We build and run Cartesian handling machines on our own sites, and we pay for their repairs. We need a family of five ball screw linear modules, A to E. Each is a single slide delivered without its motor, which we can exchange whole or rebuild in our workshop. We use 400 of each a year. This is a middle-priced product.

We bolt on our own servos, which run at 3,000 rpm:
- 40 mm face: pilot 30, four M4 on a 46 circle, shaft 8, 0.32 N m.
- 38 mm face: pilot 30, four M3 on a 45 circle, shaft 8, 0.32 N m.
- 60 mm face: pilot 50, four M5 on a 70 circle, shaft 14, 1.27 N m. We stock its couplings.

No servo may touch the flat bed under its module. Beds are drilled for screws from below, at 100 mm pitch along the axis.

Dust and swarf fall on A, D and E; B and C run in clean enclosures. Grease must go in without dismantling. An overrun must meet something soft before metal. D must signal both ends of its travel to a 24 V drive, and a broken wire must read as an end. C takes our own sensors along its side.

| | A | B | C | D | E |
|---|---|---|---|---|---|
| Payload, lying flat, kg | 30 | 20 | 15 | 60 | 15 |
| Thrust at carriage top, N | 340 | 340 | 340 | 1,388 | 340 |
| Travel, at least, mm | 220 | 350 | 350 | 60 | 180 |
| Speed, at least, mm/s | 450 | 450 | 450 | 200 | 450 |
| Length, at most, mm | 530 | 600 | 610 | 410 | 420 |
| Width, at most, mm | 110 | 90 | 90 | 150 | 60 |
| Height, at most, mm | 85 | 75 | 65 | 70 | 65 |
| Servo face, mm | 40 | 40 | 38 | 60 | 40 |

Position error over the travel: 0.1 mm at most. Mass of the five together: 22 kg at most.

**Design reasoning**

## What speed and thrust ask of the screws

At 3,000 rpm a 10 mm lead gives 3,000 × 10 / 60 = 500 mm/s, and a 5 mm lead 250 mm/s. A, B, C and E therefore need the 10 mm lead. At 85% efficiency, 340 N then takes 340 × 0.010 / (2π × 0.85) = 0.64 N m. The small servos hold 0.32 N m, so they give 170 N continuously and 340 N only as a peak. The mechanics are sized for 340 N.

D needs 1,388 × 0.005 / (2π × 0.85) = 1.30 N m with a 5 mm lead, slightly more than the 1.27 N m that its servo holds.

Four modules share one 12 mm screw drive; D has a 16 mm one. The longest span is on C, 479 mm between bearings with a 10.2 mm root. Taken as merely supported at both ends, it whirls at about 5,400 rpm, well above 3,000. Its Euler load is π² × 206,000 × 531 / 479² = 4.7 kN.

Thrust acts at the carriage top, above the screw, so it also pitches the carriage. On A that is 340 × 36 mm = 12.2 N m, and on D 1,388 × 29 mm = 40 N m.

## Finding room for the guide

The size limits decide most of these choices.

| Choice | Alternative | What it comes to | Taken |
|---|---|---|---|
| Lead of D | 10 mm | 2.6 N m against 1.27 | 5 mm |
| Guide of A | two 15 mm rails beside the nut | a second rail to buy and set parallel, while the 85 of height leaves room under the screw | one 42 mm rail under the screw |
| Guide of C | one rail under the screw, as on B | carriage 67.5 high against 65 | two 9 mm rails beside the screw, which lies at 22 |
| Guide of E | two 9 mm rails beside the nut | nut 21 + two blocks of 20 = 61 against 60 | balls running in the walls |
| Seal of D | fixed strip passing through the carriage | adds 12.5 as on E, or 15.5 as on A, to a 57 body: at best 69.5, which leaves 0.5 of the 70 | circulating bands |

B has the height for a 24 mm rail under its screw. D has two 15 mm rails with two blocks each, 64 mm apart. With the payload centred, its worst block carries 40,300 / 64 / 2 + 589 / 4 = 460 N.

On E, two hardened inserts are bonded into milled seats in the walls. A steel slider runs between them on two circuits of 35 balls of 4 mm. The raceways are gothic arches, so each row carries load up, down and towards its own wall, and the two together carry it both ways sideways.

The screws lie at 37 mm on A and B, 22 on C, 30.5 on D and 27 on E. The tightest servo is that of D, which clears the bed by 0.5 mm.

## Holding the screw

A matched pair of angular contact bearings takes thrust both ways at the motor end. A 0.2 mm shim, picked at assembly, lets the retainer or spigot nip the outer rings. The far bearing slides in its bore with 1 mm of room behind the screw's tail. Warming by 40 K lengthens the 479 mm span by only 0.22 mm.

On A and B the bearing block stands on the floor on two M4 screws and a dowel, so thrust does not pry at an end joint. The screw axis is 29 mm above the floor and the block's edge 10 mm from the screws: 340 × 29 / (10 × 2) = 490 N on each. C's block has a foot and E's housing a boss, screwed to a milled pad for the same reason. On D four M4 screws hold the housing that retains the bearings, at 1,388 / 4 = 347 N each. D's bearing block does sit on an end joint: if the covers gave no help, its two M4 screws into the base, 7 mm up, would each see 1,388 × 30.5 / (7 × 2) = 3.0 kN, which is under their preload of about 3.75 kN at 3 N m.

Every end piece that carries a bearing seat or motor pilot is dowelled, except the motor housing and adapter of D, which spigots centre. The ball nut has 0.3 mm of play in its seat. It is run up to the fixed end, centres itself on the screw, and is tightened there.

## Covering a slot that the carriage needs

On A a steel strip 68 wide covers a 58 mm slot. Two magnetic tapes hold it down, two rollers lift it through the carriage, and two more press it back. E has the same in small, with four plain rods. On D two 15 mm bands are screwed to the carriage bars, turn round rollers in the end blocks and return through the saddle. B and C keep open slots, which their clean sites allow.

## Ends of travel

A to D have two bumpers at each end, and E has a ring round the screw at each end. The bumpers are 24 mm long, to stop full speed alone, which those at C's far end don't yet do. Metal meets metal only after 7 to 14 mm of squeeze, but on E after 3.

D has two inductive sensors, normally closed, which see the steel guide blocks 6 mm before the bumpers. Their leads are clipped to the floor and plug into a splitter behind a four-pin socket. The side covers of C have a groove for square nuts that hold outside sensors.

## Making 400 of each

Long constant sections are extruded, and the faces that locate something are milled. Aluminium also keeps the mass down. Pieces with bearing seats are milled. Seat and outline come from one holding, except on the bearing blocks of C and D, whose seats open outward and are bored with the outer face.

| Pieces | Material | Process |
|---|---|---|
| Bases, side covers, lids, top strips of E, saddle of D | 6063-T6 | extruded, sawn, drilled; bases and saddle also milled, as are the ends of the covers of A and D |
| End pieces, bearing blocks, motor housings, other saddles, tables, cover of E | 6061-T6 | milled |
| Slider of E | 16MnCr5 | milled, case hardened, ground |
| Rail inserts of E | 100Cr6 | milled, hardened, ground |
| Bearing retainers | S235 | laser cut |
| Bearing spacers | C45 | turned |
| Carriage cover of A, strip clamps of E | 304 | laser cut; the cover folded |
| Strip clamps of A | 5052-H32 | laser cut |
| Retaining wires of E | 304 | bent |
| Rollers and rods | acetal | sawn or turned |
| Roller frames, ball return caps | acetal | milled |
| Bumpers, 6,400 a year | TPU | injection moulded |
| Ring buffers of E | TPU | cut from tube |

Screws with nuts, rails with blocks, bearings, couplings, balls, strips, bands, sensors and fasteners are bought.

## Building and greasing

1. Rails or inserts go into the base, on D after the sensors and their clips. Then comes the carriage with its screw.
2. The fixed end is built on the bench and slid over the journal. The lock nut goes on, the ball nut is tightened and, except on D, the coupling is added (on A once the far bearing is in).
3. The far end, covers and lids close the module.
4. Strips go on last, with the carriage covers over them. The second clamp is tightened with the strip lying free of tension.

With the carriage at its far stop, the nut's nipple lines up with a port: in the side cover of A, and in the far end piece of the others. E has a second port for its ball circuits. The blocks of A and D carry their own lubricant; the rails of B and C are oiled through the slots.

## Check against the brief

| Target | Verdict |
|---|---|
| Payload | to be tested for guide life |
| Thrust | screw and screws have margin; bearing and nut life to be tested. Continuously the small servos hold only 170 N, and that of D 1,360 N. Question to the buyer: must full thrust be held for good? At 450 mm/s, 340 N takes 340 × 0.45 / 0.85 = 180 W, and a small servo gives 100 W |
| Travel | met: 236, 385, 382 and 205 between bumpers, against 220, 350, 350 and 180; D 65 between its signals, against 60 |
| Speed | met: 500 mm/s against 450, D 250 against 200 |
| Length × width × height, rounded up | met: A 479 × 100 × 73 of 530 × 110 × 85, B 536 × 80 × 68 of 600 × 90 × 75, C 553 × 79 × 57 of 610 × 90 × 65, D 366 × 133 × 60 of 410 × 150 × 70, E 377 × 54 × 56 of 420 × 60 × 65 |
| Position error | to be tested; a C7 screw's share is 0.05 × 386 / 300 = 0.064 mm. Missed once the screw is more than 8 K warmer: 40 K adds 0.22 × 386 / 479 = 0.177 mm, so the 0.036 mm left is used up at 40 × 0.036 / 0.177 = 8 K. Question to the buyer: can the drives correct for a warm screw? |
| Mass | estimated at 17.5 kg; to be weighed |
| Servo faces, bed clearance, 100 mm pitch | met: circles of 46, 45 and 70 mm; the servo of D clears the bed by only 30.5 − 60 / 2 = 0.5 mm |
| Greasing from outside | met for the nuts, the rails of B and C and the balls of E; not shown for the blocks of A and D, which no port reaches: how long their own lubricant lasts has to be worked out |
| Soft stop before metal | met. From full speed with full payload, A, B, D and the motor end of C should stop short of metal, which is to be tested; missed at C's far end and on E, where metal is still struck (see below) |
| End signals of D, sensors on C | met: D's outputs open at an end or when a wire breaks; C has its grooves |
| Dust on A, D and E | to be tested; D's coupling housing is open on top, below and at two key holes in its side, which first need covers |
| Exchange or rebuild in the workshop | met for screws, bearings, bought rails and seals; missed for the tracks of E, which are bonded in |
| Cost | not costed; to be worked out for 400 of each a year |

Trade-offs, not all of which I accept:
- A hard hit can shake a payload loose. With full payload, bumpers 12 mm long would stop only an estimated 350 mm/s on A, 340 on B, 295 on C and 180 on D. Full speed has (500 / 340)² = 2.2 times the energy on B and less on A, (500 / 295)² = 2.9 times on C and (250 / 180)² = 1.9 times on D. Squeezed by the same share, a bumper pushes equally hard and takes energy in proportion to its free length. At 24 mm long that length grows at least 14 / 6 = 2.3 times on A and B, 18 / 6 = 3.0 at C's motor end and 12 / 6 = 2.0 on D. At C's far end it grows only 14 / 6 = 2.3 times, enough for an estimated 295 × √(14 / 6) = 450 mm/s. There the bumpers must stand out 18 mm instead of 14, which takes 4 of the 32 mm of travel to spare. D's bumpers are boxed in, though: squeezed by 6 mm, their 12 × 79 = 940 mm³ of free rubber has only 6 × 123 = 740 mm³ in the 12.5 mm wide room and the 1 mm gap before it. The rest must press out sideways or back into the hollow core, so there they push harder; how hard is to be tested. This costs 8 mm of travel on D and up to 22 on the others.
- The rings of E stop only an estimated 360 mm/s with full payload. Above that the drive's limits must act. Full speed has (500 / 360)² = 1.9 times the energy, but a longer ring with the same 2 mm wall could fold in against the screw, 2 mm away. A buffer that stops full speed alone and pushes no harder has to be worked out, within the 25 mm of travel that E has to spare.
- An estimated 1,650 N on a bumper pair pulls 1,650 × 40.5 / (10 × 2) = 3.3 kN on each block screw of A and B. Tightened to 3 N m, their preload is about 3 / (0.2 × 0.004) = 3.75 kN, which leaves little over. The screws are class 12.9. Without help from lids and covers, the same force would pull 1,650 × 37 / (8.5 × 2) = 3.6 kN on each lower end screw of B's end plate, 1,650 × 37.5 / (7 × 2) = 4.4 kN on D's and 1,650 × 22 / (4 × 2) = 4.5 kN on those of C's end block. Each module's bumper force, and what its lid and covers carry, must be worked out before release; where preload falls short, the piece needs a longer heel or more screws.
- E's raceways are ground before bonding, so their parallelism rests on the milled seats. Being bonded, a worn track also means a new base. The inserts must be clamped by screws instead; how has to be worked out, and may use up the 6 mm of width that E has left.

## What still holds up release

The model that follows still has the short rings and bonded tracks of E, bumpers that stand out only 14 mm at C's far end, and the open coupling housing of D. Each holds up the release of its module.

design.py (build123d, millimetres) builds the pieces and their assembly, and ends with product, the parts list, where each made piece names the folder of its shop programs. Its other words: bodies: what moves as one, the first standing still; joins: how the copies of a body hold; joints: a tree, each at 0 in the pose drawn; stops: copies that meet at the end of a range; couples: gears, screws, belts and cables; cables: drawn only; order: each copy with the way it comes from, and how far; show: about six seconds of the product at work; stands: false if it is held, hung or bolted down; mounted: what a wall, door or bench holds; bends: pressed aside as the other moves; part_of: the larger machine; carries: the load of its use; yearly: how many are made in a year; spec: the ratings, loads, sizes and flows of such a product; drives: what moves each axis; tools: tool points with their payload; unit: two parts of one bought reducer or screw. Part 1 of 3:

FILE: design.py
"""Five motorless ball screw linear modules, A to E from back to front.

In each module x runs along the axis from the near end face, y across from the centre line, z up from the underside.
Carriage pieces have x = 0 at the carriage's centre; drive pieces measure from the motor face along the screw.
"""
import math
from functools import cache

from build123d import *


# ---------------------------------------------------------------- the five axes
BENCH = {"A": (151, 358), "B": (-39, 203), "C": (0, 80), "D": (294, -83.5), "E": (89.5, -208)}
LENGTH = {"A": 478, "B": 536, "C": 503, "D": 289, "E": 376}
PLATE = {"A": 9, "B": 9, "C": 17, "D": 24, "E": 12}  # thickness of the end plates
AXIS_Z = {"A": 37, "B": 37, "C": 22, "D": 30.5, "E": 27}  # each servo clears the bed under its module
CARRIAGE_X = {"A": 211.5, "B": 278.5, "C": 236.5, "D": 128, "E": 190.5}
MOTOR_X = {"A": LENGTH["A"], "B": 0, "C": -49.5, "D": -68, "E": 0}  # the motor face of A is at its far end
SADDLE_HALF = {"A": 37, "B": 22.5, "C": 31.5, "D": 75, "E": 30.5}
SADDLE_BACK = {**SADDLE_HALF, "A": 41, "E": 36.5}  # the face that meets the stop at the motor end
NUT_X = {"A": -33, "B": SADDLE_HALF["B"], "C": 32.5, "D": 55, "E": 32}  # seat of the nut's flange
LEAD = {"A": 10, "B": 10, "C": 10, "D": 5, "E": 10}
THRUST = {"A": 340, "B": 340, "C": 340, "D": 1388, "E": 340}  # N that the mechanics are rated for; a 100 W servo gives 170 for good, 400 W on D 1,360
PAYLOAD = {"A": 30, "B": 20, "C": 15, "D": 60, "E": 15}  # kg, lying flat
SMALL = "ABCE"  # the modules that share the 12 mm drive

# ---------------------------------------------------------------- fasteners
PITCH = {2.5: 0.45, 3: 0.5, 4: 0.7, 5: 0.8, 6: 1}
CLEARANCE = {2.5: 2.9, 3: 3.4, 4: 4.5, 5: 5.5}
COUNTERBORE = {2.5: 5, 3: 6, 4: 7.5}
HEAD = {  # diameter, height, key
    "ISO4762": {2.5: (4.5, 2.5, 2), 3: (5.5, 3, 2.5), 4: (7, 4, 3), 5: (8.5, 5, 4)},
    "ISO10642": {3: (6.72, 1.86, 2), 4: (8.96, 2.48, 2.5)},
    "ISO7380": {3: (5.7, 1.65, 2)},
    "ISO7045": {2.5: (5, 2.1, 2.6), 3: (5.6, 2.4, 3), 4: (8, 3.1, 4.4)},
}
LEAD_IN = 0.5
PRESS, SLIP = 0.02, 0.02  # a dowel's hole is reamed so much under or over its size
# Hidden screws go in with medium thread locker.
DOWEL_DEPTH = 5  # how far a dowel is pressed in; the depths of threads suit their screws
PORT, PORT_PLUG, PORT_RIB = 6.5, (8, 1, 3), 0.2  # a hole for a key or a grease nozzle; its plug: head, height, shank; the rib that grips


def both(*spots):
    """Each spot and its mirror image in the first coordinate."""
    return [(side * u, v) for u, v in spots for side in (1, -1)]


def grid(us, vs):
    return [(u, v) for u in us for v in vs]


def pair(half, middle=0):
    return (middle - half, middle + half)


def row(first, pitch, count):
    return [first + k * pitch for k in range(count)]


def circle_of_four(diameter, height=0, angle=45):
    return grid(pair(diameter / 2 * math.cos(math.radians(angle))), pair(diameter / 2 * math.sin(math.radians(angle)), height))


# ---------------------------------------------------------------- standard motor faces
PILOT_40, CIRCLE_40 = 30.02, 46  # 40 mm servo: pilot 30 h7, four M4, shaft 8 x 25
CIRCLE_38 = 45  # 38 mm servo: the same pilot and shaft, four M3
PILOT_60, CIRCLE_60 = 50.02, 70  # 60 mm servo: pilot 50 h7, four M5, shaft 14 x 30

# ---------------------------------------------------------------- drives, measured from the motor face
DRIVE_12 = dict(screw=12, ball=2, tip=6, tip_at=29, lock=(16, 6, 14), lock_at=37.5, spacer=11.8,
                fixed=(8, 22, 7), fixed_ring=12.5, fixed_at=50.5, shoulder=17, floating=(6, 15, 5), floating_ring=8.9, clip=(5, 11, 0.7), tail=2,
                nut=(21, 23), flange=(36, 24, 5), circle=29, angle=30, bolt=3, spare=[], port=(14.5, 0), passage=16, shim=16)  # a compact nut, made to order
DRIVE_16 = dict(screw=16, ball=3.2, tip=10, tip_at=42, lock=(22, 8, 19), lock_at=54, spacer=16,
                fixed=(12, 28, 8), fixed_ring=17, fixed_at=71, shoulder=23, floating=(10, 26, 8), floating_ring=15.1, clip=(8, 16, 1), tail=3,
                nut=(28, 32), flange=(48, 40, 10), circle=38, angle=45, bolt=5, spare=both((19, 0)), port=(0, 17.5), passage=27, shim=20)  # nut to DIN 69051 form B
DRIVE = {m: DRIVE_12 if m in SMALL else DRIVE_16 for m in BENCH}
FIXED_END = {m: d["fixed_at"] + 2 * d["fixed"][2] for m, d in DRIVE.items()}
FLOATING_X = {"A": 70.5, "B": LENGTH["B"] - PLATE["B"], "C": 494, "D": LENGTH["D"] - PLATE["D"], "E": 358}  # mouth of the floating seat
FLOATING_SINK, FLOATING_ROOM = 0.2, 1  # the room behind the screw's tail takes its length tolerance and its growth when warm
JOURNAL_FIT = 0.005  # k5, under the floating bearing
COUPLING_D, COUPLING_L, HUB_L, HUB_SLIT, JAW_ANGLE, MOTOR_SHAFT = 20, 25, 8, 0.8, 60, 8  # of the 12 mm drive; D is sold with its tip bare
COUPLING_AT = DRIVE_12["tip_at"] + HUB_L - COUPLING_L
PINCH, PINCH_X, PINCH_SEAT = 2.5, 6.5, 2.2  # a hub's clamp screw
PINCH_AT = COUPLING_AT + HUB_L / 2  # the motor hub's clamp screw, from the motor face
NUT_PLAY = 0.3  # the nut is run up to the fixed end, centres itself on the located screw, and is tightened there
NUT_THREAD = {m: 5.8 if m in SMALL else 11.5 for m in BENCH}
FLANGE_ROOM = (19, 13, 6.1)  # recess for a 12 mm nut's flange: half width, half height, corner radius
SHIM = 0.2  # picked at assembly, so that the retainer or spigot nips the fixed outer rings by 0.02 to 0.05
RETAINER, RETAINER_CIRCLE = 3, 28
BOLT_SEAT = 4.4  # depth of the counterbores for M4 heads

# ---------------------------------------------------------------- what lines the screw up with the guide and the motor
BLOCK_FLOOR, BLOCK_FOOT, BLOCK_BACK, BLOCK_FACE = 8, 21, -10, 10  # bearing and support blocks of A and B, along x from their bolts; the heel takes the bumpers' moment
BLOCK_L, BLOCK_BOLTS, BLOCK_BOSS = BLOCK_FACE - BLOCK_BACK, pair(14), (21, 3.5)
BLOCK_OUTLINE = [(BLOCK_FOOT, BLOCK_FLOOR, 1), (BLOCK_FOOT, 30, 8), (27, 39, 3), (27, 55, 2)]
BLOCK_X = {"A": (MOTOR_X["A"] - FIXED_END["A"] + BLOCK_FACE, FLOATING_X["A"] - BLOCK_FACE), "B": (FIXED_END["B"] - BLOCK_FACE,)}
FOOT = {  # the thrust bearings of C and E stand on a milled pad of the floor: its height, the foot's half width and end, screws, dowel
    "C": dict(pad=4.5, half=10, end=45, screws=grid((24, 40), (0,)), dowel=(32, 0)),
    "E": dict(pad=5, half=15.4, end=FIXED_END["E"], screws=grid((52.5,), pair(11)) + grid((60.5,), pair(5.5)), dowel=(52.5, 0)),
}
FOOT_DOWEL_Z = 0.5
END_DOWELS = {"A": both((39.5, 8)), "B": both((19, 4)), "C": both((20.5, 3)), "D": both((53, 3.5)), "E": both((18, 3))}  # reamed in a jig that sits on the milled seats
DOWELLED = {"A": ("+x",), "B": ("-x", "+x"), "C": ("+x",), "D": ("-x", "+x"), "E": ("+x",)}  # the ends that carry a bearing seat or a motor pilot

# ---------------------------------------------------------------- end stops
# Metal meets metal 7 to 14 mm behind each bumper's face, and 3 behind each ring's, before any cover, roller or ball cap is touched.
BUMPER_D, BUMPER_L, BUMPER_SEAT, BUMPER_CORE, BUMPER_ROOM = 10, 24, 9.9, (4, 8), 12.5  # long enough to stop full speed with full payload
BUMPER_BARB, BUMPER_BARBS = 0.15, (0.8, 2.8)  # two rings that grip in the seat: height, places
BUMPERS = {  # a pair at the motor end and a pair at the other: face along x, place across, stand-out, depth of the room to swell in
    "A": [(MOTOR_X["A"] - FIXED_END["A"], (20.5, 48.5), 14, 0), (FLOATING_X["A"] - BLOCK_BOSS[1], (20.5, 48.5), 18, 0)],
    "C": [(PLATE["C"], (25, AXIS_Z["C"]), 14, 4), (LENGTH["C"] - PLATE["C"], (25, AXIS_Z["C"]), 14, 0)],
    "D": [(x, (28, 37.5), 7, 5) for x in (PLATE["D"], FLOATING_X["D"])],
}
BUMPERS["B"] = [(FIXED_END["B"], *BUMPERS["A"][0][1:]), (FLOATING_X["B"], (24, AXIS_Z["B"]), 18, 0)]
BUFFER, BUFFER_SEAT, BUFFER_OUT = (20, 16, 9), 19.5, (3, 6)  # the two rings round the screw of E, in the slider's nose and in the end plate

# ---------------------------------------------------------------- profile rails with their blocks
GUIDE = {  # rail: width, height; block: width, height over the seat, length, gap under it; steel: length of its body; holes of the block: across, along, thread, depth
    "A": dict(name="MGW15H", rail=(42, 9.5), block=(60, 16, 73.8, 3.4), steel=57, holes=(45, 35, 4, 4.2), seat=8, rails=(0,), blocks=(0,), span=(68, 408),
              bolts=grid(row(78, 40, 9), pair(11.5)), every=1, bolt=4, sunk=4.5),
    "B": dict(name="MGW12H", rail=(24, 8.5), block=(40, 14, 60.4, 3.4), steel=45.6, holes=(28, 28, 3, 3.6), seat=8, rails=(0,), blocks=(-0.5,), span=(60, 529),
              bolts=grid(row(79, 40, 12), (0,)), every=1, bolt=4, sunk=4.5),
    "C": dict(name="MGN9C", rail=(9, 6.5), block=(20, 10, 28.9, 2), steel=18.9, holes=(15, 10, 3, 3), seat=6, rails=pair(20.5), blocks=pair(14.5, -2.2), span=(18, 485),
              bolts=grid(row(31.5, 20, 23), (0,)), every=2, bolt=3, sunk=3.5),
    "D": dict(name="EGH15CA", rail=(15, 12.5), block=(34, 24, 56.8, 4.5), steel=39.8, holes=(26, 26, 4, 6), seat=9, rails=pair(42), blocks=pair(32), span=(36, 256),
              bolts=grid(row(56, 60, 4), (0,)), every=1, bolt=3, sunk=4.5),
}
RAIL_BOLTS = {m: [(x, y + v) for y in g["rails"] for x, v in g["bolts"][:: g["every"]]] for m, g in GUIDE.items()}
SADDLE_BOLTS = {m: [s for y in g["rails"] for x in g["blocks"] for s in grid(pair(g["holes"][1] / 2, x), pair(g["holes"][0] / 2, y))] for m, g in GUIDE.items()}
SADDLE_Z = {m: g["seat"] + g["block"][1] for m, g in GUIDE.items()}
SADDLE_GRIP = {"A": 16.3, "B": 27, "C": 13.5, "D": 11}  # metal under the heads of the saddle's screws
SEAT_PLAY = 0.05  # beside a rail or block in its milled seat
SEALED = "AD"  # their guide blocks carry their own lubricant; the rails of B and C are oiled through the slots
B_BLOCK_WAY = (pair(20.5), (10.9, 22.5), (5.5, 2.7))  # room for the end caps of B's block in the bearing block and the end plate: y, z, depths
B_RAIL_WAY = (pair(13), 7.5)  # the rail runs on into that room, under the block's wipers: y in the bearing block, floor in the end plate
MOUNTS = {  # tapped holes in the underside: places, thread, depth
    "A": (grid(row(89, 100, 4), pair(39)), 5, 10), "B": (grid(row(118, 100, 4), pair(26)), 5, 10), "C": (grid(row(51.5, 100, 5), pair(8)), 4, 5),
    "D": (grid(row(44.5, 100, 3), pair(55)), 6, 8), "E": (grid(row(105.5, 100, 3), pair(23)), 4, 6),
}
STRIP_T, STRIP_GAP = 0.15, 0.3  # thickness; room under a hold-down roller, which also passes the label
END_GAP = 0.3  # at each end of a sawn piece that lies between the end plates
TAPE_W, TAPE_T = 3.4, 1  # magnetic tape
LABEL_L, LABEL_W, LABEL_T = 85, 53, 0.15
LABEL_X = {"A": 352, "B": 433, "C": 400, "D": 178}

# ---------------------------------------------------------------- module A
A_HALF, A_TOP, A_BASE_HALF = 48, 57.5, 44.5
A_CHANNEL, A_FLOOR, A_WALL_TOP = 35, 9.5, 31
A_BASE = [(A_BASE_HALF, 0, 0.8), (A_BASE_HALF, 7.5), (43.7, 8), (43.7, 8.7), (A_BASE_HALF, 9.2), (A_BASE_HALF, A_WALL_TOP, 0.5), (A_CHANNEL, A_WALL_TOP, 1), (A_CHANNEL, 14, 2), (32, A_FLOOR, 2)]  # inside
A_SLOT, A_TAPE_Y = 29, 31.9
A_SIDE = [(A_BASE_HALF, 13.5), (47.2, 13.5), (A_HALF, 14.5), (A_HALF, A_TOP, 3.5), (A_SLOT, A_TOP), (A_SLOT, 54.5, 0.5), (40.5, 54.5, 1), (40.5, 49.5, 1), (45, 47, 1), (45, 33), (A_BASE_HALF, 32)]  # inside
A_SIDE_SCREWS = grid(row(49, 190, 3), (26,))
A_PLATE = [(A_BASE_HALF, 0, 1), (A_BASE_HALF, 17, 5.5), (A_HALF, 21, 1), (A_HALF, A_TOP, 3.5)]
A_LOW_SCREWS, A_TOP_SCREWS, A_CORNER = both((39.5, 19)), both((44, 53)), (3.7, 2)  # corner relief: radius, depth
A_LUG_END, A_LUG_Z = 27, 47.5
A_CLAMP, A_CLAMP_X, A_CLAMP_Y = (17.5, 70, 2.5), 18, pair(21.7)
A_STRIP_W, A_STRIP_END = 68, 10  # its ends under the clamps
A_TYPE_LABEL, A_TYPE_LABEL_Z = (60, 32), 35
A_DECK_Z, A_DECK_TOP, A_DECK_HALF, A_SADDLE_HALF_W = 58.5, 67, 19, 28
A_BAR_HALF, A_BAR_Y, A_BAR_TOP, A_BAR_HOLES = 37.5, (37, 48.5), 73, (30.5, 43)
A_TABLE_SCREWS, A_TABLE_PINS = grid(pair(9), pair(15)), [(0, 22.5), (0, -22.5)]
A_ROLLER_D, A_ROLLER_BORE, A_ROLLER_L, A_PIN_L = 8, 3.4, 73.2, 94
A_LIFT, A_LIFT_D, A_PIN_MOUTH = (24, 65), 5, 4  # the strip's arch between the lift rollers stays 1 under the cover
A_NOZZLE_WAY = 8  # a notch in the saddle, in line with the nut's nipple
A_PRESS = (70.5, A_TOP + STRIP_T + STRIP_GAP + A_ROLLER_D / 2)
A_TAB_END, A_TAB_Z, A_TAB_SCREWS, A_TAB_SEAT = 48, 64, grid((43,), pair(41.7)), 67.3
A_COVER_HALF, A_COVER_TOP, A_COVER_T, A_COVER_GAP, A_COVER_SCREW = 80, 72.3, 0.8, 0.3, (59.5, 63.5)
A_FRAME_TOP, A_FRAME_WEB = 70.6, 3.8

# ---------------------------------------------------------------- module B
B_HALF, B_WALL, B_FLOOR, B_TOP, B_LID_UNDER, B_SHOULDER = 36, 35.5, 9, 66, 63.5, 56
B_BASE = [(33.5, 0), (B_WALL, 2), (B_WALL, 8.8), (34.2, 8.8), (34.2, 7.6), (32, 7.6), (32, 13.4), (34.2, 13.4), (34.2, 12.2), (B_WALL, 12.2), (B_WALL, 19.5), (35.1, 20),
          (B_WALL, 20.5), (B_WALL, 47, 4), (30.5, 47, 0.5), (30.5, 44.5, 0.5), (32.5, 43, 1), (32.5, 20, 2), (29, 17, 2), (22, 17, 1), (22, B_FLOOR, 0.5)]  # inside
B_ROOF = [(18.5, B_TOP), (28, 60.5)]
B_LID = [(17.6, B_TOP), (18, 65.6), *B_ROOF, (28, 56.3), (24.5, 56.3), (24.5, 60.1), (18, B_LID_UNDER)]  # inside
B_PLATE = [(B_HALF, 0, 1), (B_HALF, B_SHOULDER, 3)]
B_LIP, B_LIP_T = [(28.5, B_SHOULDER, 2.1), (28.5, 62.5, 1), (24.5, 66.5, 1)], 3
B_CORE = [(23.8, B_SHOULDER, 2.1), (23.8, 60), (17.5, B_LID_UNDER)]
B_LUG = (13, 17, 50)  # end, half width, underside
B_END_SCREWS, B_LID_X, B_LID_Y = both((25.5, 8.5)), 7.5, pair(12)
B_EAR_Y, B_EAR_TOP, B_WING = (32.5, 40), 67.5, (48, 55)
B_SADDLE_HALF_W = 28
B_EAR_HOLES, B_FLAG_HOLES = pair(14.5), both((3.5, 55))

# ---------------------------------------------------------------- module C
C_HALF, C_TOP, C_LID_UNDER, C_SHOULDER = 35, 50.5, 48.3, 35.5
C_BASE_HALF, C_FLOOR, C_LEDGE = 31, 5, 7.5
C_BASE = [(C_BASE_HALF, 0, 0.5), (C_BASE_HALF, C_LEDGE, 0.5), (15.5, C_LEDGE, 0.5), (13, C_FLOOR, 1)]
C_GROOVE_Z, C_GROOVE_FLOOR, C_GROOVE_Y = 14, 11.1, (32, 34)  # T-slot for DIN 562 M3 square nuts
C_SIDE = [(C_BASE_HALF, 0.5), (C_HALF, 0.5, 0.5), (C_HALF, 12.3), (34, 12.3), (34, C_GROOVE_FLOOR), (32, C_GROOVE_FLOOR), (32, 16.9), (34, 16.9), (34, 15.7), (C_HALF, 15.7), (C_HALF, 19.5, 1),
          (33.8, 21.5, 1), (33.8, 35, 2.4), (C_BASE_HALF, 35)]  # inside
C_SIDE_RELIEF = (0.6, 20)  # inside the cover, where the saddle and its screw heads pass: depth, lower edge
C_SIDE_SCREWS = grid(row(32.5, 146, 4), (4.5,))
C_GROOVE_SCREWS, C_GROOVE_NUTS, C_NUT = (49, 481), row(55, 5.6, 4), (5.5, 1.8)
C_ROOF = [(16, C_TOP), (28, 46.3)]
C_LID = [*C_ROOF, (28, 41), (24.5, 41), (24.5, 45.5), (15.7, C_LID_UNDER)]  # inside
C_PLATE = [(C_HALF, 0, 0.5), (C_HALF, 32), (31.5, C_SHOULDER)]
C_LIP, C_LIP_T = [(28.3, C_SHOULDER, 2.1), (28.3, 46.6), (16, 50.8)], 4.5
C_CORE = [(24.2, C_SHOULDER, 2.1), (24.2, 45.3), (15.3, C_LID_UNDER)]
C_END_SCREWS, C_END_SEAT, C_LID_X, C_LID_Y = both((27.5, 4)), 5, 11, pair(10)
C_BRACKET = (44.5, 43)
C_BRACKET_BORE, C_BRACKET_WALL, C_BRACKET_SEAT = 27, 3, 24
C_BRACKET_SCREWS, C_WINDOW = grid(pair(17), pair(9.7, AXIS_Z["C"])), (-42, -7, 16)
C_EAR_Y, C_EAR_TOP, C_WING = (31.5, 37.5), 49, (36, 40.3)
C_BRACKET_DOWELS, C_SPIGOT_PLAY, C_FOOT_TOP = both((17.5, AXIS_Z["C"])), 0.5, 15
C_SADDLE_HALF_W, C_RIDGE, C_NOSE, C_RUN_OUT = 30.5, (17, 45), (15.3, 12), (4, 1)  # nose for the nut: half width, half height; run-out of the block seats
C_NOTCH = (27, 8.1)  # the bridge is set back between its ears, which pass over the end block: face, corner radius
C_TABLE, C_TABLE_TOP, C_TABLE_RELIEF = (33.5, 38.5), 56.5, (22, 51.5)
C_TABLE_SCREWS, C_TABLE_PINS, C_TABLE_SEAT = grid((*pair(27.5), *pair(18)), pair(34.5)), [(9.5, 34.5), (-9.5, -34.5)], 3.2
C_LOAD_Y, C_LOAD_X, C_FLAG_HOLES = pair(25), (*pair(27.5), *pair(14.5)), both((3.5, 53))

# ---------------------------------------------------------------- module D
D_HALF, D_WALL, D_TOP, D_FLOOR, D_SEAM = 66.5, 65.5, 57, 5, 16.5
D_BLOCK = [(D_HALF, 0, 1), (D_HALF, 46.8), (D_WALL, 48.8, 5.1), (D_WALL, D_TOP, 1)]
D_BASE = [(D_WALL, 0, 0.5), (D_WALL, 4.5), (62.5, 4.5, 0.5), (62.5, 10.5, 0.5), (D_WALL, 10.5), (D_WALL, 15.8), (64.9, D_SEAM), (63.95, D_SEAM), (63.95, 14), (62.05, 14), (62.05, D_SEAM),
          (60, D_SEAM, 0.5), (60, 12.5, 0.5), (34, 12.5, 0.5), (34, D_FLOOR, 0.5)]  # inside
D_SLOT = (36.3, 50)
D_TRACK_Y, D_TRACK_Z, D_LEDGE_Y, D_LEDGE_Z = (35.1, 50.9), (53.5, 55), (36.9, 49.1), 51.5  # each band's edges run in grooves of the lid and the side cover
D_LIPS = [[(D_SLOT[k], D_TOP, 0.4), (D_SLOT[k], D_TRACK_Z[1]), (D_TRACK_Y[k], D_TRACK_Z[1]), (D_TRACK_Y[k], D_TRACK_Z[0]), (D_LEDGE_Y[k], D_TRACK_Z[0]), (D_LEDGE_Y[k], D_LEDGE_Z)] for k in (0, 1)]
D_SIDE = [(62.2, 14.3), (63.8, 14.3), (63.8, D_SEAM), (64.9, D_SEAM), (D_WALL, 17.2), (D_WALL, D_TOP, 1), *D_LIPS[1], (56, D_LEDGE_Z, 1), (56, 49, 1), (63, 49, 1), (63, 19, 1), (62.2, 18)]  # inside
D_GROOVES, D_LABEL_Y = (15.5, 20.5, 26), -4
D_LID = [*[p for y in D_GROOVES for p in ((y - 0.5, D_TOP), (y, D_TOP - 0.4), (y + 0.5, D_TOP))], *D_LIPS[0], (33, D_LEDGE_Z), (33, 49.3, 0.5), (24, 49.3, 1), (24, 54, 2)]  # inside
D_LID_SCREWS, D_SIDE_SCREWS, D_BASE_SCREWS, D_NOTCH = both((28, 53)), both((60, 53)), both((59, 7)), (4, 4)  # notch: radius, depth
D_BAR_Y, D_BAR_TOP, D_BAR_HALF, D_BAR_HOLES = (37.5, 48.5), 59.5, 65, row(-58, 29, 5)
D_BAND_Y, D_BAND_W, D_BAND_T, D_BAND_Z, D_BAND_SCREW = sum(D_BAR_Y) / 2, 15, 0.8, 53.7, 70.5
D_ROLLER_D, D_ROLLER_L, D_PIN, D_PIN_Y = 12, 16, (4, 35), 30  # the pins go in from the blocks' flanks
D_ROLLER_BORE, D_ROLLER_PLAY, D_ROLLER_SUNK, D_ROLLER_ROOM = 4.1, 0.1, 7.5, (15.5, 18, 15.6)  # rollers and bands lie behind the blocks' faces; pocket: depth, width, height
D_ROLLER_Z = D_BAND_Z - D_ROLLER_D / 2
D_ROLLER_X = (PLATE["D"] - D_ROLLER_SUNK, LENGTH["D"] - PLATE["D"] + D_ROLLER_SUNK)
D_WING_HALF, D_WING_TOP, D_NUT_ROOM, D_SEAT_Y, D_STOCK = 60.5, 45.5, 24.5, 25.5, 0.5  # stock on the block seats and the bars
D_SADDLE = [(17.5, 12, 1), (20.5, 15, 1), (20.5, 31, 1), (D_SEAT_Y, 31), (D_SEAT_Y, SADDLE_Z["D"] - D_STOCK), (D_WING_HALF, SADDLE_Z["D"] - D_STOCK, 0.5), (D_WING_HALF, D_WING_TOP, 0.5),
            (D_BAR_Y[1], D_WING_TOP, 0.5), (D_BAR_Y[1], D_BAR_TOP + D_STOCK), (D_BAR_Y[0], D_BAR_TOP + D_STOCK), (D_BAR_Y[0], D_WING_TOP, 0.5), (23, D_WING_TOP, 1), (21, 49, 1)]  # under the bars
D_TUNNEL = (D_BAND_W + 0.8, 3.2, D_ROLLER_Z - D_ROLLER_D / 2 - D_BAND_T / 2)  # the band's way back: width, height, middle
D_NECK, D_FLANGE, D_FLANGE_X = (40, 44), (60, 59), (-56, -48)
D_NECK_BORE, D_NECK_WALL = 32, 4
D_WINDOW, D_CORNER = (-43.5, -8.5, 27), 2.5
D_MOTOR_SCREW, D_WASHERS = (5, 20), ((9, 1), (8.2, 1.3))  # with a plain and a spring washer
D_KEY_HOLES, D_KEY_D = grid((MOTOR_X["D"] + 23.5,), pair(10, AXIS_Z["D"])), 6  # to the motor hub of a jaw coupling 30 x 35, of either hand
D_HOUSING_SCREWS, D_HOUSING_SEAT = grid(pair(16), pair(17.5, AXIS_Z["D"])), 6
D_SOCKET, D_SOCKET_FLANGE, D_SOCKET_HOLES = (51, 26), (19, 2), grid(pair(6.8), pair(6.8))
D_WIRE_ROOM, D_WIRE_X = [(21, 3), (48, 3), (58, 17), (58, 33), (44, 33), (21, 28)], 10  # its outline and floor
D_SENSOR, D_SENSOR_Y, D_SENSOR_SEAT, D_SENSOR_SPOT, D_SENSOR_Z = (23, 8, 7.4), 27.5, 4, 7.5, D_FLOOR - 0.5  # each is keyed in a milled pocket
D_SENSORS = [(67.5, -D_SENSOR_Y), (221.5, D_SENSOR_Y)]  # each points to its end, and sees the steel of a guide block 1.6 above it, 6 mm before the bumpers
D_SPLITTER, D_SPLITTER_Z, D_SPLITTER_SCREW, D_SPLITTER_SEAT = (12, 12), (6, 23), (D_SENSOR_Y, 18.5), 7  # length and width; it lies in the wire room
D_LEAD_PLUG, D_LEAD_PLUG_IN, D_LEAD_PORTS = (10, 4, 7), 4, grid(pair(2.75, D_SENSOR_Y), (10.5,))
D_CABLE, D_LANE_Y, D_CUPS = 3, 21.8, 1.8
D_CLIPS = [(76, 0), *grid((165, 85), (D_LANE_Y,))]  # one on the near sensor's loop, two on the far sensor's lead
D_CLIP_R, D_CLIP_TAB, D_CLIP_REACH = 2.3, 1.6, 6
D_CLIP_SCREWS = [(x, y + D_CLIP_REACH) for x, y in D_CLIPS]

# ---------------------------------------------------------------- module E
E_HALF, E_TOP, E_BASE_TOP, E_HOUSING = 27, 43, 40.5, 47
E_FLANGE = (15, 50)  # length, top
E_WAIST = [(E_HALF, 0, 1), (E_HALF, 13), (23.5, 18.5, 7.5), (23.5, 28, 7.5), (E_HALF, 33.5)]
E_FLOOR, E_BODY_HALF, E_BODY_Z, E_NOSE_Z = 5.5, 15.6, (6.3, 39.8), 15
E_INSERT_Y, E_INSERT_H = (16.4, 21.2), 5.8
E_BOND, E_SEAT_STOCK = 0.02, 0.4  # the ground inserts are bonded home in milled seats
E_BALL_D, E_BALL_Z, E_RACE_Y, E_RETURN_Y, E_RETURN_D = 4, 11, 16, 9, 4.4  # the balls are picked in steps of 0.002 for a light preload
E_ARCH_R, E_CONTACT = 0.52 * E_BALL_D, 45  # gothic arch raceways
E_CIRCUIT, E_TURN_STEP = 35, 70  # balls in a circuit; degrees from ball to ball in a turn
E_TURN_Y, E_GUIDE_R, E_GUIDE_ROOT = (E_RACE_Y + E_RETURN_Y) / 2, 1.25, 1.6  # the half-round on the slider that the balls turn about
E_RELIEF, E_ENTRY = (1.5, 19.7), (4, 0.5)  # the insert's slot for scoop and wire: width, root; its lead-in: length, depth
E_GROOVE_Y, E_GROOVE_Z = E_INSERT_Y[1] + E_BOND, pair(E_INSERT_H / 2 + E_BOND, E_BALL_Z)
E_RAW_Y, E_RAW_Z = E_GROOVE_Y - E_SEAT_STOCK, pair(E_INSERT_H / 2 - E_SEAT_STOCK, E_BALL_Z)
E_BASE = [(E_HALF, 0, 1), (E_HALF, 13), (23.8, 17.5), (23.8, 20), (26.5, 21), (26.5, 26), (25, 26), (25, 24.5), (22.3, 24.5), (22.3, 35), (25, 35), (25, 33.5), (E_HALF, 33.5), (E_HALF, E_BASE_TOP),
          (16.1, E_BASE_TOP), (16.1, 35.9), (19, 33), (19, 18), (17.3, 16.5), (17.3, E_RAW_Z[1]), (E_RAW_Y, E_RAW_Z[1]), (E_RAW_Y, E_RAW_Z[0]), (17.3, E_RAW_Z[0]), (17.3, E_FLOOR)]  # inside
E_SLOT, E_TAPE_Y = 9.5, 12.5
E_LEDGE = [(E_SLOT, E_BASE_TOP), (E_HALF, E_BASE_TOP), (E_HALF, E_TOP - 0.8), (E_HALF - 0.8, E_TOP), (E_SLOT, E_TOP)]
E_LEDGE_X, E_LEDGE_Y = (56, 355), 18.5
E_END_SCREWS, E_END_SEAT = both((22.5, 4), (23, 37.8)), 3.5
E_BOSS_X = FLOATING_X["E"] - BUFFER[2] + BUFFER_OUT[1]  # face of the end plate's boss
E_KEY_HOLE, E_KEY_SEAT = (PINCH_AT, AXIS_Z["E"] - PINCH_X), 23.2  # to the motor hub's screw, from a spot face in the waist
E_ROOM, E_WINDOW = 24, (26, 44, 17)  # room round the coupling and the window over it
E_BEARING_WALL = 17  # the seat of the fixed bearings with its shoulder
E_STRIP_W, E_CLAMP, E_CLAMP_X, E_CLAMP_Y = 29, (8.5, 29, 1), (22.5, 367.5), pair(10.3)
E_WING, E_DECK_HALF, E_NECK, E_NECK_TOP, E_SEAT_Z = (44, 47.5), 17, 8.7, 43.5, 51.2
E_PAD_X, E_PAD_Y, E_PAD_TOP, E_PAD_HOLE, E_PAD_PIN = 10, (15, 21.5), 55.5, 20, 12.7
E_COVER, E_COVER_TOP, E_COVER_SEAM = (47.3, 25), 52.7, 49.5
E_ROD_D, E_ROD_L, E_LIFT = 4, 35, (6, 48.1)
E_ROD_ROOM, E_LIFT_OFF, E_TUNNEL_TOP = 0.5, 50, 47.2  # room under a hold-down rod, which the strip springs up against; where the strip leaves the body; its way into the cover
E_PRESS = (43, E_TOP + STRIP_T + E_ROD_ROOM + E_ROD_D / 2)
E_CAP, E_CAP_Z, E_CAP_SCREWS, E_CAP_SEAT, E_CAP_SPIGOT = 8, (E_BODY_Z[0], 14.7), both((4, 9.5)), 2.8, (4, 2)
E_TURN, E_GUIDE_WAY = (5.65, 4.3), (6, 1.45)  # the balls' turn in a cap: radius, height; room for the half-round: diameter, depth
E_SCOOP = [(E_BODY_HALF, 2.1, 1.6), (17.9, 0.55, 1.6), (18.65, 0.55)]  # the cap's tongue, whose blunt tip runs in the insert's slot: y, half height
E_SCOOP_END = (5.2, 17)  # it is cut back for the wire from this x, to this y
E_WIRE, E_WIRE_GRIP, E_WIRE_Y, E_WIRE_X, E_WIRE_BEND, E_WIRE_TIP = 0.8, 0.05, 19.1, 6.7, 1.2, 13.5  # keeps a row of balls in when the slider is out
E_FEED, E_FEED_WAY = (0, 11.8), (1.5, 12.5)  # grease goes in at the far cap, and along a groove to both turns: its width and height

SADDLE_FRONT = {**SADDLE_HALF, "C": C_NOTCH[0], "E": NUT_X["E"] + DRIVE_12["flange"][2]}  # the face that meets the far stop
BODY = {m: (E_HOUSING if m == "E" else PLATE[m], LENGTH[m] - PLATE[m]) for m in BENCH}  # where each base begins and ends
CUT = Mode.SUBTRACT
WAY = {"+x": (1, 0, 0), "-x": (-1, 0, 0), "+y": (0, 1, 0), "-y": (0, -1, 0), "+z": (0, 0, 1), "-z": (0, 0, -1)}
HOLES = []  # the hole table of the pieces built so far: kind, place, diameter, depth, whether it goes through


# ================================================================ features
def on(face, level, spots):
    """Places on a face that looks the given way, with z pointing out of it. Spots are the two other coordinates."""
    k = "xyz".index(face[1])
    across = (0, WAY[face][0], 0) if k == 0 else (1, 0, 0)
    return [Plane((*s[:k], level, *s[k:]), across, WAY[face]).location for s in spots]


def whole(half):
    """An outline from its half on +y."""
    return [*half, *[(-p[0], *p[1:]) for p in reversed(half)]]


def profile(points, plane=Plane.YZ):
    """A sketch through corners (u, v) or (u, v, radius)."""
    with BuildSketch(plane) as sketch:
        Polygon(*[p[:2] for p in points], align=None)
        for u, v, *radius in points:
            if radius:
                fillet(sketch.vertices().sort_by_distance((u, v, 0))[0], radius[0])
    return sketch.sketch


def prism(points, x0, x1, mode=Mode.ADD):
    extrude(profile(points, Plane.YZ.offset(x0)), x1 - x0, dir=(1, 0, 0), mode=mode)


def box(xs, ys, zs, radius=0, about=Axis.Z, mode=Mode.ADD):
    """A block or pocket between limits, with its edges along one axis rounded."""
    with BuildPart() as block:
        with Locations(tuple(sum(s) / 2 for s in (xs, ys, zs))):
            Box(*(abs(s[1] - s[0]) for s in (xs, ys, zs)))
        if radius:
            fillet(block.edges().filter_by(about), radius)
    add(block.part, mode=mode)


def signed(side, span):
    return tuple(side * v for v in span)


def rod(places, d, depth, mode=CUT):
    with Locations(*places):
        Cylinder(d / 2, depth, align=(Align.CENTER, Align.CENTER, Align.MAX), mode=mode)


def cone(places, mouth, d):
    with Locations(*places):
        Cone(d / 2, mouth / 2, (mouth - d) / 2, align=(Align.CENTER, Align.CENTER, Align.MAX), mode=CUT)


def drill(places, d, depth, through=True):
    rod(places, d, depth)
    HOLES.extend(("drill", p, d, depth, through) for p in places)


def counterbore(places, d, depth):
    rod(places, d, depth)
    HOLES.extend(("flat", p, d, depth, False) for p in places)


def countersink(places, mouth, d):
    cone(places, mouth, d)
    HOLES.extend(("sink", p, mouth, 0, False) for p in places)


def screw_hole(places, size, depth, seat=0, sunk=False):
    """A clearance hole: plain, counterbored to a seat, or countersunk."""
    drill(places, CLEARANCE[size], depth)
    if seat:
        counterbore(places, COUNTERBORE[size], seat)
    if sunk:
        countersink(places, HEAD["ISO10642"][size][0], CLEARANCE[size])


def tap(places, size, depth, through=False):
    """A thread at its major diameter; a blind one is drilled two pitches deeper."""
    rod(places, size, depth)
    if not through:
        rod(places, size - PITCH[size], depth + 2 * PITCH[size])
    HOLES.extend(("tap", p, size, depth, through) for p in places)


def ream(places, d, depth, through=False):
    rod(places, d, depth)
    if not through:
        rod(places, d - 0.2, depth + 0.6)
    HOLES.extend(("ream", p, d, depth, through) for p in places)


def bore(places, d, depth, through=False, fit=True):
    """A large hole; a seat gets a lead-in."""
    rod(places, d, depth)
    if fit:
        cone(places, d + 2 * LEAD_IN, d)
    HOLES.extend(("seat" if fit else "bore", p, d, depth, through) for p in places)


def lead_in(places, d):
    """The chamfer on the far mouth of a seat that is bored right through."""
    cone(places, d + 2 * LEAD_IN, d)
    HOLES.extend(("lead", p, d, 0, False) for p in places)


def turned(points):
    """A body of revolution about z through (radius, z)."""
    revolve(profile(points, Plane.XZ), Axis.Z)


def on_axis(m, face, x):
    return on(face, x, [(0, AXIS_Z[m])])


def nut_holes(m, height=None):
    return circle_of_four(DRIVE[m]["circle"], AXIS_Z[m] if height is None else height, DRIVE[m]["angle"])


def retainer_holes(height):
    return circle_of_four(RETAINER_CIRCLE, height, DRIVE_12["angle"])


def flange_room(m, xs, open_below=True):
    half, half_h, radius = FLANGE_ROOM
    box(xs, pair(half), (0 if open_below else AXIS_Z[m] - half_h, AXIS_Z[m] + half_h), radius, Axis.X, CUT)


def nut_seat(m):
    """The ball nut's bore and the four threads for its flange."""
    drive, face = DRIVE[m], "-x" if m == "A" else "+x"
    bore(on_axis(m, face, NUT_X[m]), drive["nut"][0] + NUT_PLAY, drive["nut"][1] + 0.5)
    for y, z in nut_holes(m):  # the lower two of C go through its saddle's nose
        tap(on(face, NUT_X[m], [(y, z)]), drive["bolt"], NUT_THREAD[m], through=m == "C" and z < AXIS_Z[m])


def screw_passage(m):
    bore(on_axis(m, "-x" if m == "A" else "+x", NUT_X[m]), DRIVE[m]["passage"], SADDLE_BACK[m] + abs(NUT_X[m]), through=True, fit=False)


def saddle_screws(m, top):
    """Holes for the screws into the guide blocks, counterbored from the top."""
    size = GUIDE[m]["holes"][2]
    drill(on("-z", SADDLE_Z[m], SADDLE_BOLTS[m]), CLEARANCE[size], SADDLE_GRIP[m])
    counterbore(on("+z", top, SADDLE_BOLTS[m]), COUNTERBORE[size], top - SADDLE_Z[m] - SADDLE_GRIP[m])


def floating_seat(m, x, face="+x"):
    _, outside, width = DRIVE[m]["floating"]
    bore(on_axis(m, face, x), outside + 0.01, FLOATING_SINK + width + DRIVE[m]["tail"] + FLOATING_ROOM)


def bumper_seats(m, end, x):
    _, spot, stand_out, room = BUMPERS[m][end]
    counterbore(on("+x", x, both(spot)), BUMPER_SEAT, BUMPER_L - stand_out)
    if room:
        counterbore(on("+x", x, both(spot)), BUMPER_ROOM, room)


def nipple_spot(m):
    """Where the nut's nipple lies across the module."""
    y, z = DRIVE[m]["port"]
    return (y, AXIS_Z[m] + z)


def nut_ports(m, x):
    """Holes in the far end piece that take the heads of the nut's screws and its nipple, and let a key and a nozzle through to them."""
    drill(on("+x", x, [*nut_holes(m), turned_round(nipple_spot(m))]), PORT, x)


def dowel_holes(m):
    """In an end piece, for the dowels that stand out of the base."""
    ream(on("+x", PLATE[m], END_DOWELS[m]), 3 + SLIP, DOWEL_DEPTH + 0.5)


def turned_round(spot):
    """A spot of the module, as it lies on an end piece that is built facing +x and fitted facing -x."""
    return (-spot[0], spot[1])


def mounting_holes(m, through=False):
    spots, size, depth = MOUNTS[m]
    tap(on("-z", 0, spots), size, depth, through)


def rail_threads(m):
    tap(on("+z", GUIDE[m]["seat"], RAIL_BOLTS[m]), GUIDE[m]["bolt"], GUIDE[m]["seat"], through=True)


def end_threads(m, spots, size, depth):
    tap(on("-x", BODY[m][0], spots) + on("+x", BODY[m][1], spots), size, depth)


def end_dowels(m, depth=0):
    return [p for face in DOWELLED[m] for p in on(face, BODY[m][face == "+x"] - WAY[face][0] * depth, END_DOWELS[m])]


def foot_pad(m):
    """In a base: the milled pad under a bearing housing's foot, with the holes for its screws and dowel."""
    foot = FOOT[m]
    box((0, foot["end"] + 5.5), pair(foot["half"] + 0.2), (foot["pad"], foot["pad"] + 1), 5.1, mode=CUT)
    screw_hole(on("-z", 0, foot["screws"]), 4, foot["pad"], sunk=True)
    ream(on("+z", foot["pad"], [foot["dowel"]]), 4 - PRESS, foot["pad"], through=True)


def foot_holes(m, thread, dowel, through=False):
    tap(on("-z", FOOT[m]["pad"], FOOT[m]["screws"]), 4, thread, through)
    ream(on("-z", FOOT[m]["pad"], [FOOT[m]["dowel"]]), 4 + SLIP, dowel, through)


def block_holes(m):
    """Two screws from below and a dowel for each bearing block."""
    screw_hole(on("-z", 0, grid(BLOCK_X[m], BLOCK_BOLTS)), 4, BLOCK_FLOOR, seat=BOLT_SEAT)
    ream(on("+z", BLOCK_FLOOR, grid(BLOCK_X[m], (0,))), 4 - PRESS, BLOCK_FLOOR, through=True)


def sawn(m):
    return (BODY[m][0] + END_GAP, BODY[m][1] - END_GAP)


def ends(m, x):
    """A distance from either end face of a module."""
    return (x, LENGTH[m] - x)


def strip(m, span, width, z, lift, lift_off, roller):
    """The sealing strip as it springs: flat on the body, rising under each hold-down roller, and arched between the lift rollers."""
    rise, half, run = lift[1] + roller / 2 + 0.1 - z, lift[0], lift_off - lift[0]
    slope = rise * half / (run**2 / 6 + 2 * half * run / 3)
    flank = [(lift_off, 0), (lift_off - run / 3, 0), (half + run / 3, rise - slope * run / 3), (half, rise)]
    curves = (flank, [(half, rise), (0, rise + slope * half), (-half, rise)], [(-u, v) for u, v in flank])
    with BuildSketch(Plane.XZ) as section:
        with BuildLine():
            for face in (z, z + STRIP_T):
                for curve in curves:
                    Bezier(*[(CARRIAGE_X[m] + u, face + v) for u, v in curve])
            for x, end in zip(pair(lift_off, CARRIAGE_X[m]), span):
                Polyline((x, z), (end, z), (end, z + STRIP_T), (x, z + STRIP_T))
        make_face()
    extrude(section.sketch, width / 2, both=True)


# ================================================================ pieces that the modules share
def bearing_block_body(face):
    prism(whole(BLOCK_OUTLINE), BLOCK_BACK, face)
    tap(on("-z", BLOCK_FLOOR, grid((0,), BLOCK_BOLTS)), 4, 9.5)
    ream(on("-z", BLOCK_FLOOR, [(0, 0)]), 4 + SLIP, 6)


def make_bearing_block():
    """Fixed end of A and B: the bearing pair lies between its shoulder and the retainer, which is the metal stop."""
    (_, outside, width), (_, zs, (depth, _)) = DRIVE_12["fixed"], B_BLOCK_WAY
    with BuildPart() as block:
        bearing_block_body(BLOCK_FACE)
        box((BLOCK_FACE - depth, BLOCK_FACE), pair(BLOCK_FOOT + 1), zs, mode=CUT)
        box((BLOCK_FACE - depth, BLOCK_FACE), B_RAIL_WAY[0], (BLOCK_FLOOR, zs[1]), mode=CUT)
        bore(on_axis("B", "+x", BLOCK_FACE), DRIVE_12["shoulder"], BLOCK_L, through=True, fit=False)
        bore(on_axis("B", "+x", BLOCK_FACE), outside, 2 * width + SHIM)
        tap(on("+x", BLOCK_FACE, retainer_holes(AXIS_Z["B"])), 3, 6)
        bumper_seats("B", 0, BLOCK_FACE)
    return block.part


def make_a_support_block():
    """The boss round its bearing is the metal stop for the nut's flange."""
    boss, height = BLOCK_BOSS
    with BuildPart() as block:
        bearing_block_body(BLOCK_FACE - height)
        rod(on_axis("A", "+x", BLOCK_FACE), boss, height, Mode.ADD)
        floating_seat("A", BLOCK_FACE)
        bumper_seats("A", 1, BLOCK_FACE - height)
    return block.part


def flange_outline(drive):
    with BuildSketch() as outline:
        Circle(drive["flange"][0] / 2)
        Rectangle(2 * drive["flange"][0], drive["flange"][1], mode=Mode.INTERSECT)
    return outline.sketch


def make_bearing_retainer():
    with BuildPart() as retainer:
        extrude(flange_outline(DRIVE_12), RETAINER)
        rod(on("+z", RETAINER, [(0, 0)]), DRIVE_12["shoulder"], RETAINER)
        screw_hole(on("+z", RETAINER, retainer_holes(0)), 3, RETAINER, sunk=True)
    return retainer.part


def spacer_sizes(drive):
    return drive["fixed"][0] + 0.05, drive["spacer"], drive["fixed_at"] - drive["lock_at"] - drive["lock"][1]


def spacer(drive):
    inside, outside, length = spacer_sizes(drive)
    with BuildPart() as ring:
        turned([(inside / 2, 0), (outside / 2, 0), (outside / 2, length), (inside / 2, length)])
    return ring.part


def make_bearing_spacer():
    return spacer(DRIVE_12)


def make_d_bearing_spacer():
    return spacer(DRIVE_16)


def make_bumper():
    r, (core, depth) = BUMPER_D / 2, BUMPER_CORE
    barbs = [p for z in BUMPER_BARBS for p in ((r, z), (r + BUMPER_BARB, z + 1), (r, z + 1.2))]
    with BuildPart() as bumper:
        turned([(0, depth), (core / 2 - 0.2, depth, 0.5), (core / 2, 0), (r - LEAD_IN, 0), (r, LEAD_IN), *barbs, (r, BUMPER_L, 0.8), (0, BUMPER_L)])
    return bumper.part


# ================================================================ module A: enclosed, with a sealing strip
def make_a_base():
    with BuildPart() as base:
        prism(whole(A_BASE), *BODY["A"])
        box(BODY["A"], pair(BLOCK_FOOT + SEAT_PLAY), (GUIDE["A"]["seat"], A_TOP), mode=CUT)
        rail_threads("A")
        block_holes("A")
        mounting_holes("A")
        end_threads("A", A_LOW_SCREWS, 4, 12.5)
        ream(end_dowels("A"), 3 - PRESS, DOWEL_DEPTH)
        tap(on("+y", A_BASE_HALF, A_SIDE_SCREWS) + on("-y", -A_BASE_HALF, A_SIDE_SCREWS), 3, A_BASE_HALF - A_CHANNEL, through=True)
    return base.part


def tape_groove(m, y, top):
    box(BODY[m], pair(TAPE_W / 2 + 0.05, y), (top - TAPE_T, top), mode=CUT)


def a_cover_body():
    prism(A_SIDE, *BODY["A"])
    tape_groove("A", A_TAPE_Y, A_TOP)
    screw_hole(on("+y", A_HALF, A_SIDE_SCREWS), 3, A_HALF - A_BASE_HALF, sunk=True)
    end_threads("A", A_TOP_SCREWS[:1], 3, 10)


def make_a_side_cover():
    with BuildPart() as cover:
        a_cover_body()
    return cover.part


def a_ports():
    """To the motor hub's screw, and to the nut's nipple when the carriage stands at its far stop"""
    nipple = CARRIAGE_X["A"] + travel("A")[0] + NUT_X["A"] - DRIVE_12["flange"][2] / 2
    return on("+y", A_HALF, [(MOTOR_X["A"] - PINCH_AT, AXIS_Z["A"] + PINCH_X), (nipple, AXIS_Z["A"])])


def make_a_service_cover():
    with BuildPart() as cover:
        a_cover_body()
        drill(a_ports(), PORT, A_HALF - A_BASE_HALF)
    return cover.part

def a_plate_body():
    """An end plate with the lug that the strip is clamped on."""
    radius, relief = A_CORNER
    prism(whole(A_PLATE), 0, PLATE["A"])
    box((PLATE["A"], A_LUG_END), pair(A_SLOT - 0.3), (A_LUG_Z, A_TOP), 1, Axis.X)
    for y, z in A_TOP_SCREWS:
        box((0, relief), signed(math.copysign(1, y), (abs(y) - radius, 2 * A_HALF)), (z - radius, 2 * A_TOP), radius, Axis.X, CUT)
    screw_hole(on("-x", relief, A_TOP_SCREWS), 3, PLATE["A"] - relief)
    screw_hole(on("-x", 0, A_LOW_SCREWS), 4, PLATE["A"], seat=BOLT_SEAT)
    tap(on("+z", A_TOP, grid((A_CLAMP_X,), A_CLAMP_Y)), 3, A_TOP - A_LUG_Z, through=True)


def make_a_end_plate():
    with BuildPart() as plate:
        a_plate_body()
    return plate.part


def motor_face_40(m, lug_end):
    """The pilot is bored from the side of the dowel holes; the two upper threads end in the lug."""
    bore(on_axis(m, "+x", lug_end), PILOT_40, lug_end, through=True)
    lead_in(on_axis(m, "-x", 0), PILOT_40)
    for y, z in circle_of_four(CIRCLE_40, AXIS_Z[m]):
        tap(on("-x", 0, [(y, z)]), 4, PLATE[m], through=z < AXIS_Z[m])


def make_a_motor_plate():
    with BuildPart() as plate:
        a_plate_body()
        motor_face_40("A", A_LUG_END)
        dowel_holes("A")
    return plate.part


def make_a_saddle():
    with BuildPart() as saddle:
        box((-SADDLE_HALF["A"], SADDLE_BACK["A"]), pair(A_SADDLE_HALF_W), (SADDLE_Z["A"], A_DECK_Z), 1)
        flange_room("A", (-SADDLE_HALF["A"], NUT_X["A"]))
        box((-SADDLE_HALF["A"], NUT_X["A"]), (0, A_HALF), pair(A_NOZZLE_WAY / 2, AXIS_Z["A"]), mode=CUT)
        screw_passage("A")
        nut_seat("A")
        saddle_screws("A", A_DECK_Z)
        tap(on("+z", A_DECK_Z, A_TABLE_SCREWS), 4, 9)
        ream(on("+z", A_DECK_Z, A_TABLE_PINS), 4 - PRESS, DOWEL_DEPTH)
    return saddle.part


def make_a_table():
    """Two mounting bars on a deck that passes under the strip."""
    inner, outer = A_BAR_Y
    with BuildPart() as table:
        box(pair(A_TAB_END), pair(A_HALF - 1.5), (A_DECK_Z, A_TAB_Z))
        box(pair(A_BAR_HALF), pair(outer), (A_DECK_Z, A_BAR_TOP))
        box(pair(A_TAB_END), pair(inner), (A_DECK_TOP, A_BAR_TOP), mode=CUT)
        for side in (1, -1):
            box(signed(side, (A_DECK_HALF, A_COVER_HALF)), pair(inner), (A_DECK_Z, A_BAR_TOP), 2.1, mode=CUT)
        screw_hole(on("+z", A_DECK_TOP, A_TABLE_SCREWS), 4, A_DECK_TOP - A_DECK_Z, seat=BOLT_SEAT)
        ream(on("-z", A_DECK_Z, A_TABLE_PINS), 4 + SLIP, 6)
        tap(on("+z", A_BAR_TOP, grid(pair(A_BAR_HOLES[0]), pair(A_BAR_HOLES[1]))), 5, 10)
        ream(on("+z", A_BAR_TOP, grid((0,), pair(A_BAR_HOLES[1]))), 5, 8)
        tap(on("+z", A_TAB_Z, both(*A_TAB_SCREWS)), 3, A_TAB_Z - A_DECK_Z, through=True)
        for face, y, d in (("+y", outer, 3 - PRESS), ("-y", -outer, 3 + SLIP)):  # each roller pin slides through the front bar and is pressed into the back one
            pins = on(face, y, both(A_LIFT))
            ream(pins, d, outer - inner, through=True)
            countersink(pins, A_PIN_MOUTH, d)
    return table.part


def make_a_roller_frame():
    """Carries a hold-down roller and the carriage cover."""
    half, end = A_HALF - A_COVER_T, A_COVER_HALF - A_COVER_T - A_COVER_GAP
    with BuildPart() as frame:
        box((A_BAR_HALF + 0.2, end), pair(half), (A_DECK_Z, A_FRAME_TOP), 1)
        box((0, end - A_FRAME_WEB), pair(A_BAR_Y[0]), (A_DECK_Z, A_FRAME_TOP), 1.6, mode=CUT)
        box((0, A_TAB_END + 0.5), pair(A_HALF), (A_DECK_Z, A_TAB_Z), mode=CUT)
        screw_hole(on("+z", A_FRAME_TOP, A_TAB_SCREWS), 3, A_FRAME_TOP - A_TAB_Z, seat=A_FRAME_TOP - A_TAB_SEAT)
        for face, y in (("+y", half), ("-y", -half)):
            ream(on(face, y, [A_PRESS]), 3 + SLIP, half - A_BAR_Y[0], through=True)
            tap(on(face, y, [A_COVER_SCREW]), 3, half - A_BAR_Y[0], through=True)
    return frame.part


def a_roller(d):
    with BuildPart() as roller:
        Cylinder(d / 2, A_ROLLER_L)
        Cylinder(A_ROLLER_BORE / 2, A_ROLLER_L, mode=CUT)
    return roller.part


def make_a_roller():
    return a_roller(A_ROLLER_D)


def make_a_lift_roller():
    return a_roller(A_LIFT_D)


def folded_edge(half):
    """The section of the carriage cover between two flanges."""
    return whole([(half, A_DECK_Z), (half, A_COVER_TOP, 2 * A_COVER_T)]) + whole([(half - A_COVER_T, A_DECK_Z), (half - A_COVER_T, A_COVER_TOP - A_COVER_T, A_COVER_T)])[::-1]


def make_a_carriage_cover():
    bend = 2 * A_COVER_T
    with BuildPart() as cover:
        prism(folded_edge(A_HALF), bend - A_COVER_HALF, A_COVER_HALF - bend)
        extrude(profile(folded_edge(A_COVER_HALF), Plane.XZ), A_HALF - bend, both=True)
        for side in (1, -1):
            box(pair(A_BAR_HALF + A_COVER_GAP), signed(side, (A_BAR_Y[0] - A_COVER_GAP, 2 * A_HALF)), (0, A_BAR_TOP), mode=CUT)
        rod(on("+y", A_HALF, both(A_COVER_SCREW)), CLEARANCE[3], 2 * A_HALF)
    return cover.part


def make_a_strip():
    with BuildPart() as band:
        strip("A", ends("A", A_STRIP_END), A_STRIP_W, A_TOP, A_LIFT, A_PRESS[0], A_LIFT_D)
        rod(on("+z", A_TOP + STRIP_T, grid(ends("A", A_CLAMP_X), A_CLAMP_Y)), CLEARANCE[3], STRIP_T)
    return band.part


def make_a_strip_clamp():
    length, width, thickness = A_CLAMP
    with BuildPart() as clamp:
        box(pair(length / 2), pair(width / 2), (0, thickness), 1)
        screw_hole(on("+z", thickness, grid((0,), A_CLAMP_Y)), 3, thickness, sunk=True)
    return clamp.part


# ================================================================ module B: rigid lid, carriage with two ears
def make_b_base():
    seat = (GUIDE["B"]["seat"], B_FLOOR)
    with BuildPart() as base:
        prism(whole(B_BASE), *BODY["B"])
        box(BODY["B"], pair(GUIDE["B"]["rail"][0] / 2 + SEAT_PLAY), seat, mode=CUT)
        box((0, FIXED_END["B"] + 5.5), pair(BLOCK_FOOT + SEAT_PLAY), seat, 5.1, mode=CUT)
        rail_threads("B")
        block_holes("B")
        mounting_holes("B")
        end_threads("B", B_END_SCREWS, 4, 12.5)
        ream(end_dowels("B"), 3 - PRESS, DOWEL_DEPTH)
    return base.part


def lid(m, outline, lip, top, under, x, ys):
    with BuildPart() as cover:
        prism(whole(outline), *ends(m, lip + END_GAP))
        screw_hole(on("+z", top, grid(ends(m, x), ys)), 3, top - under, sunk=True)
    return cover.part
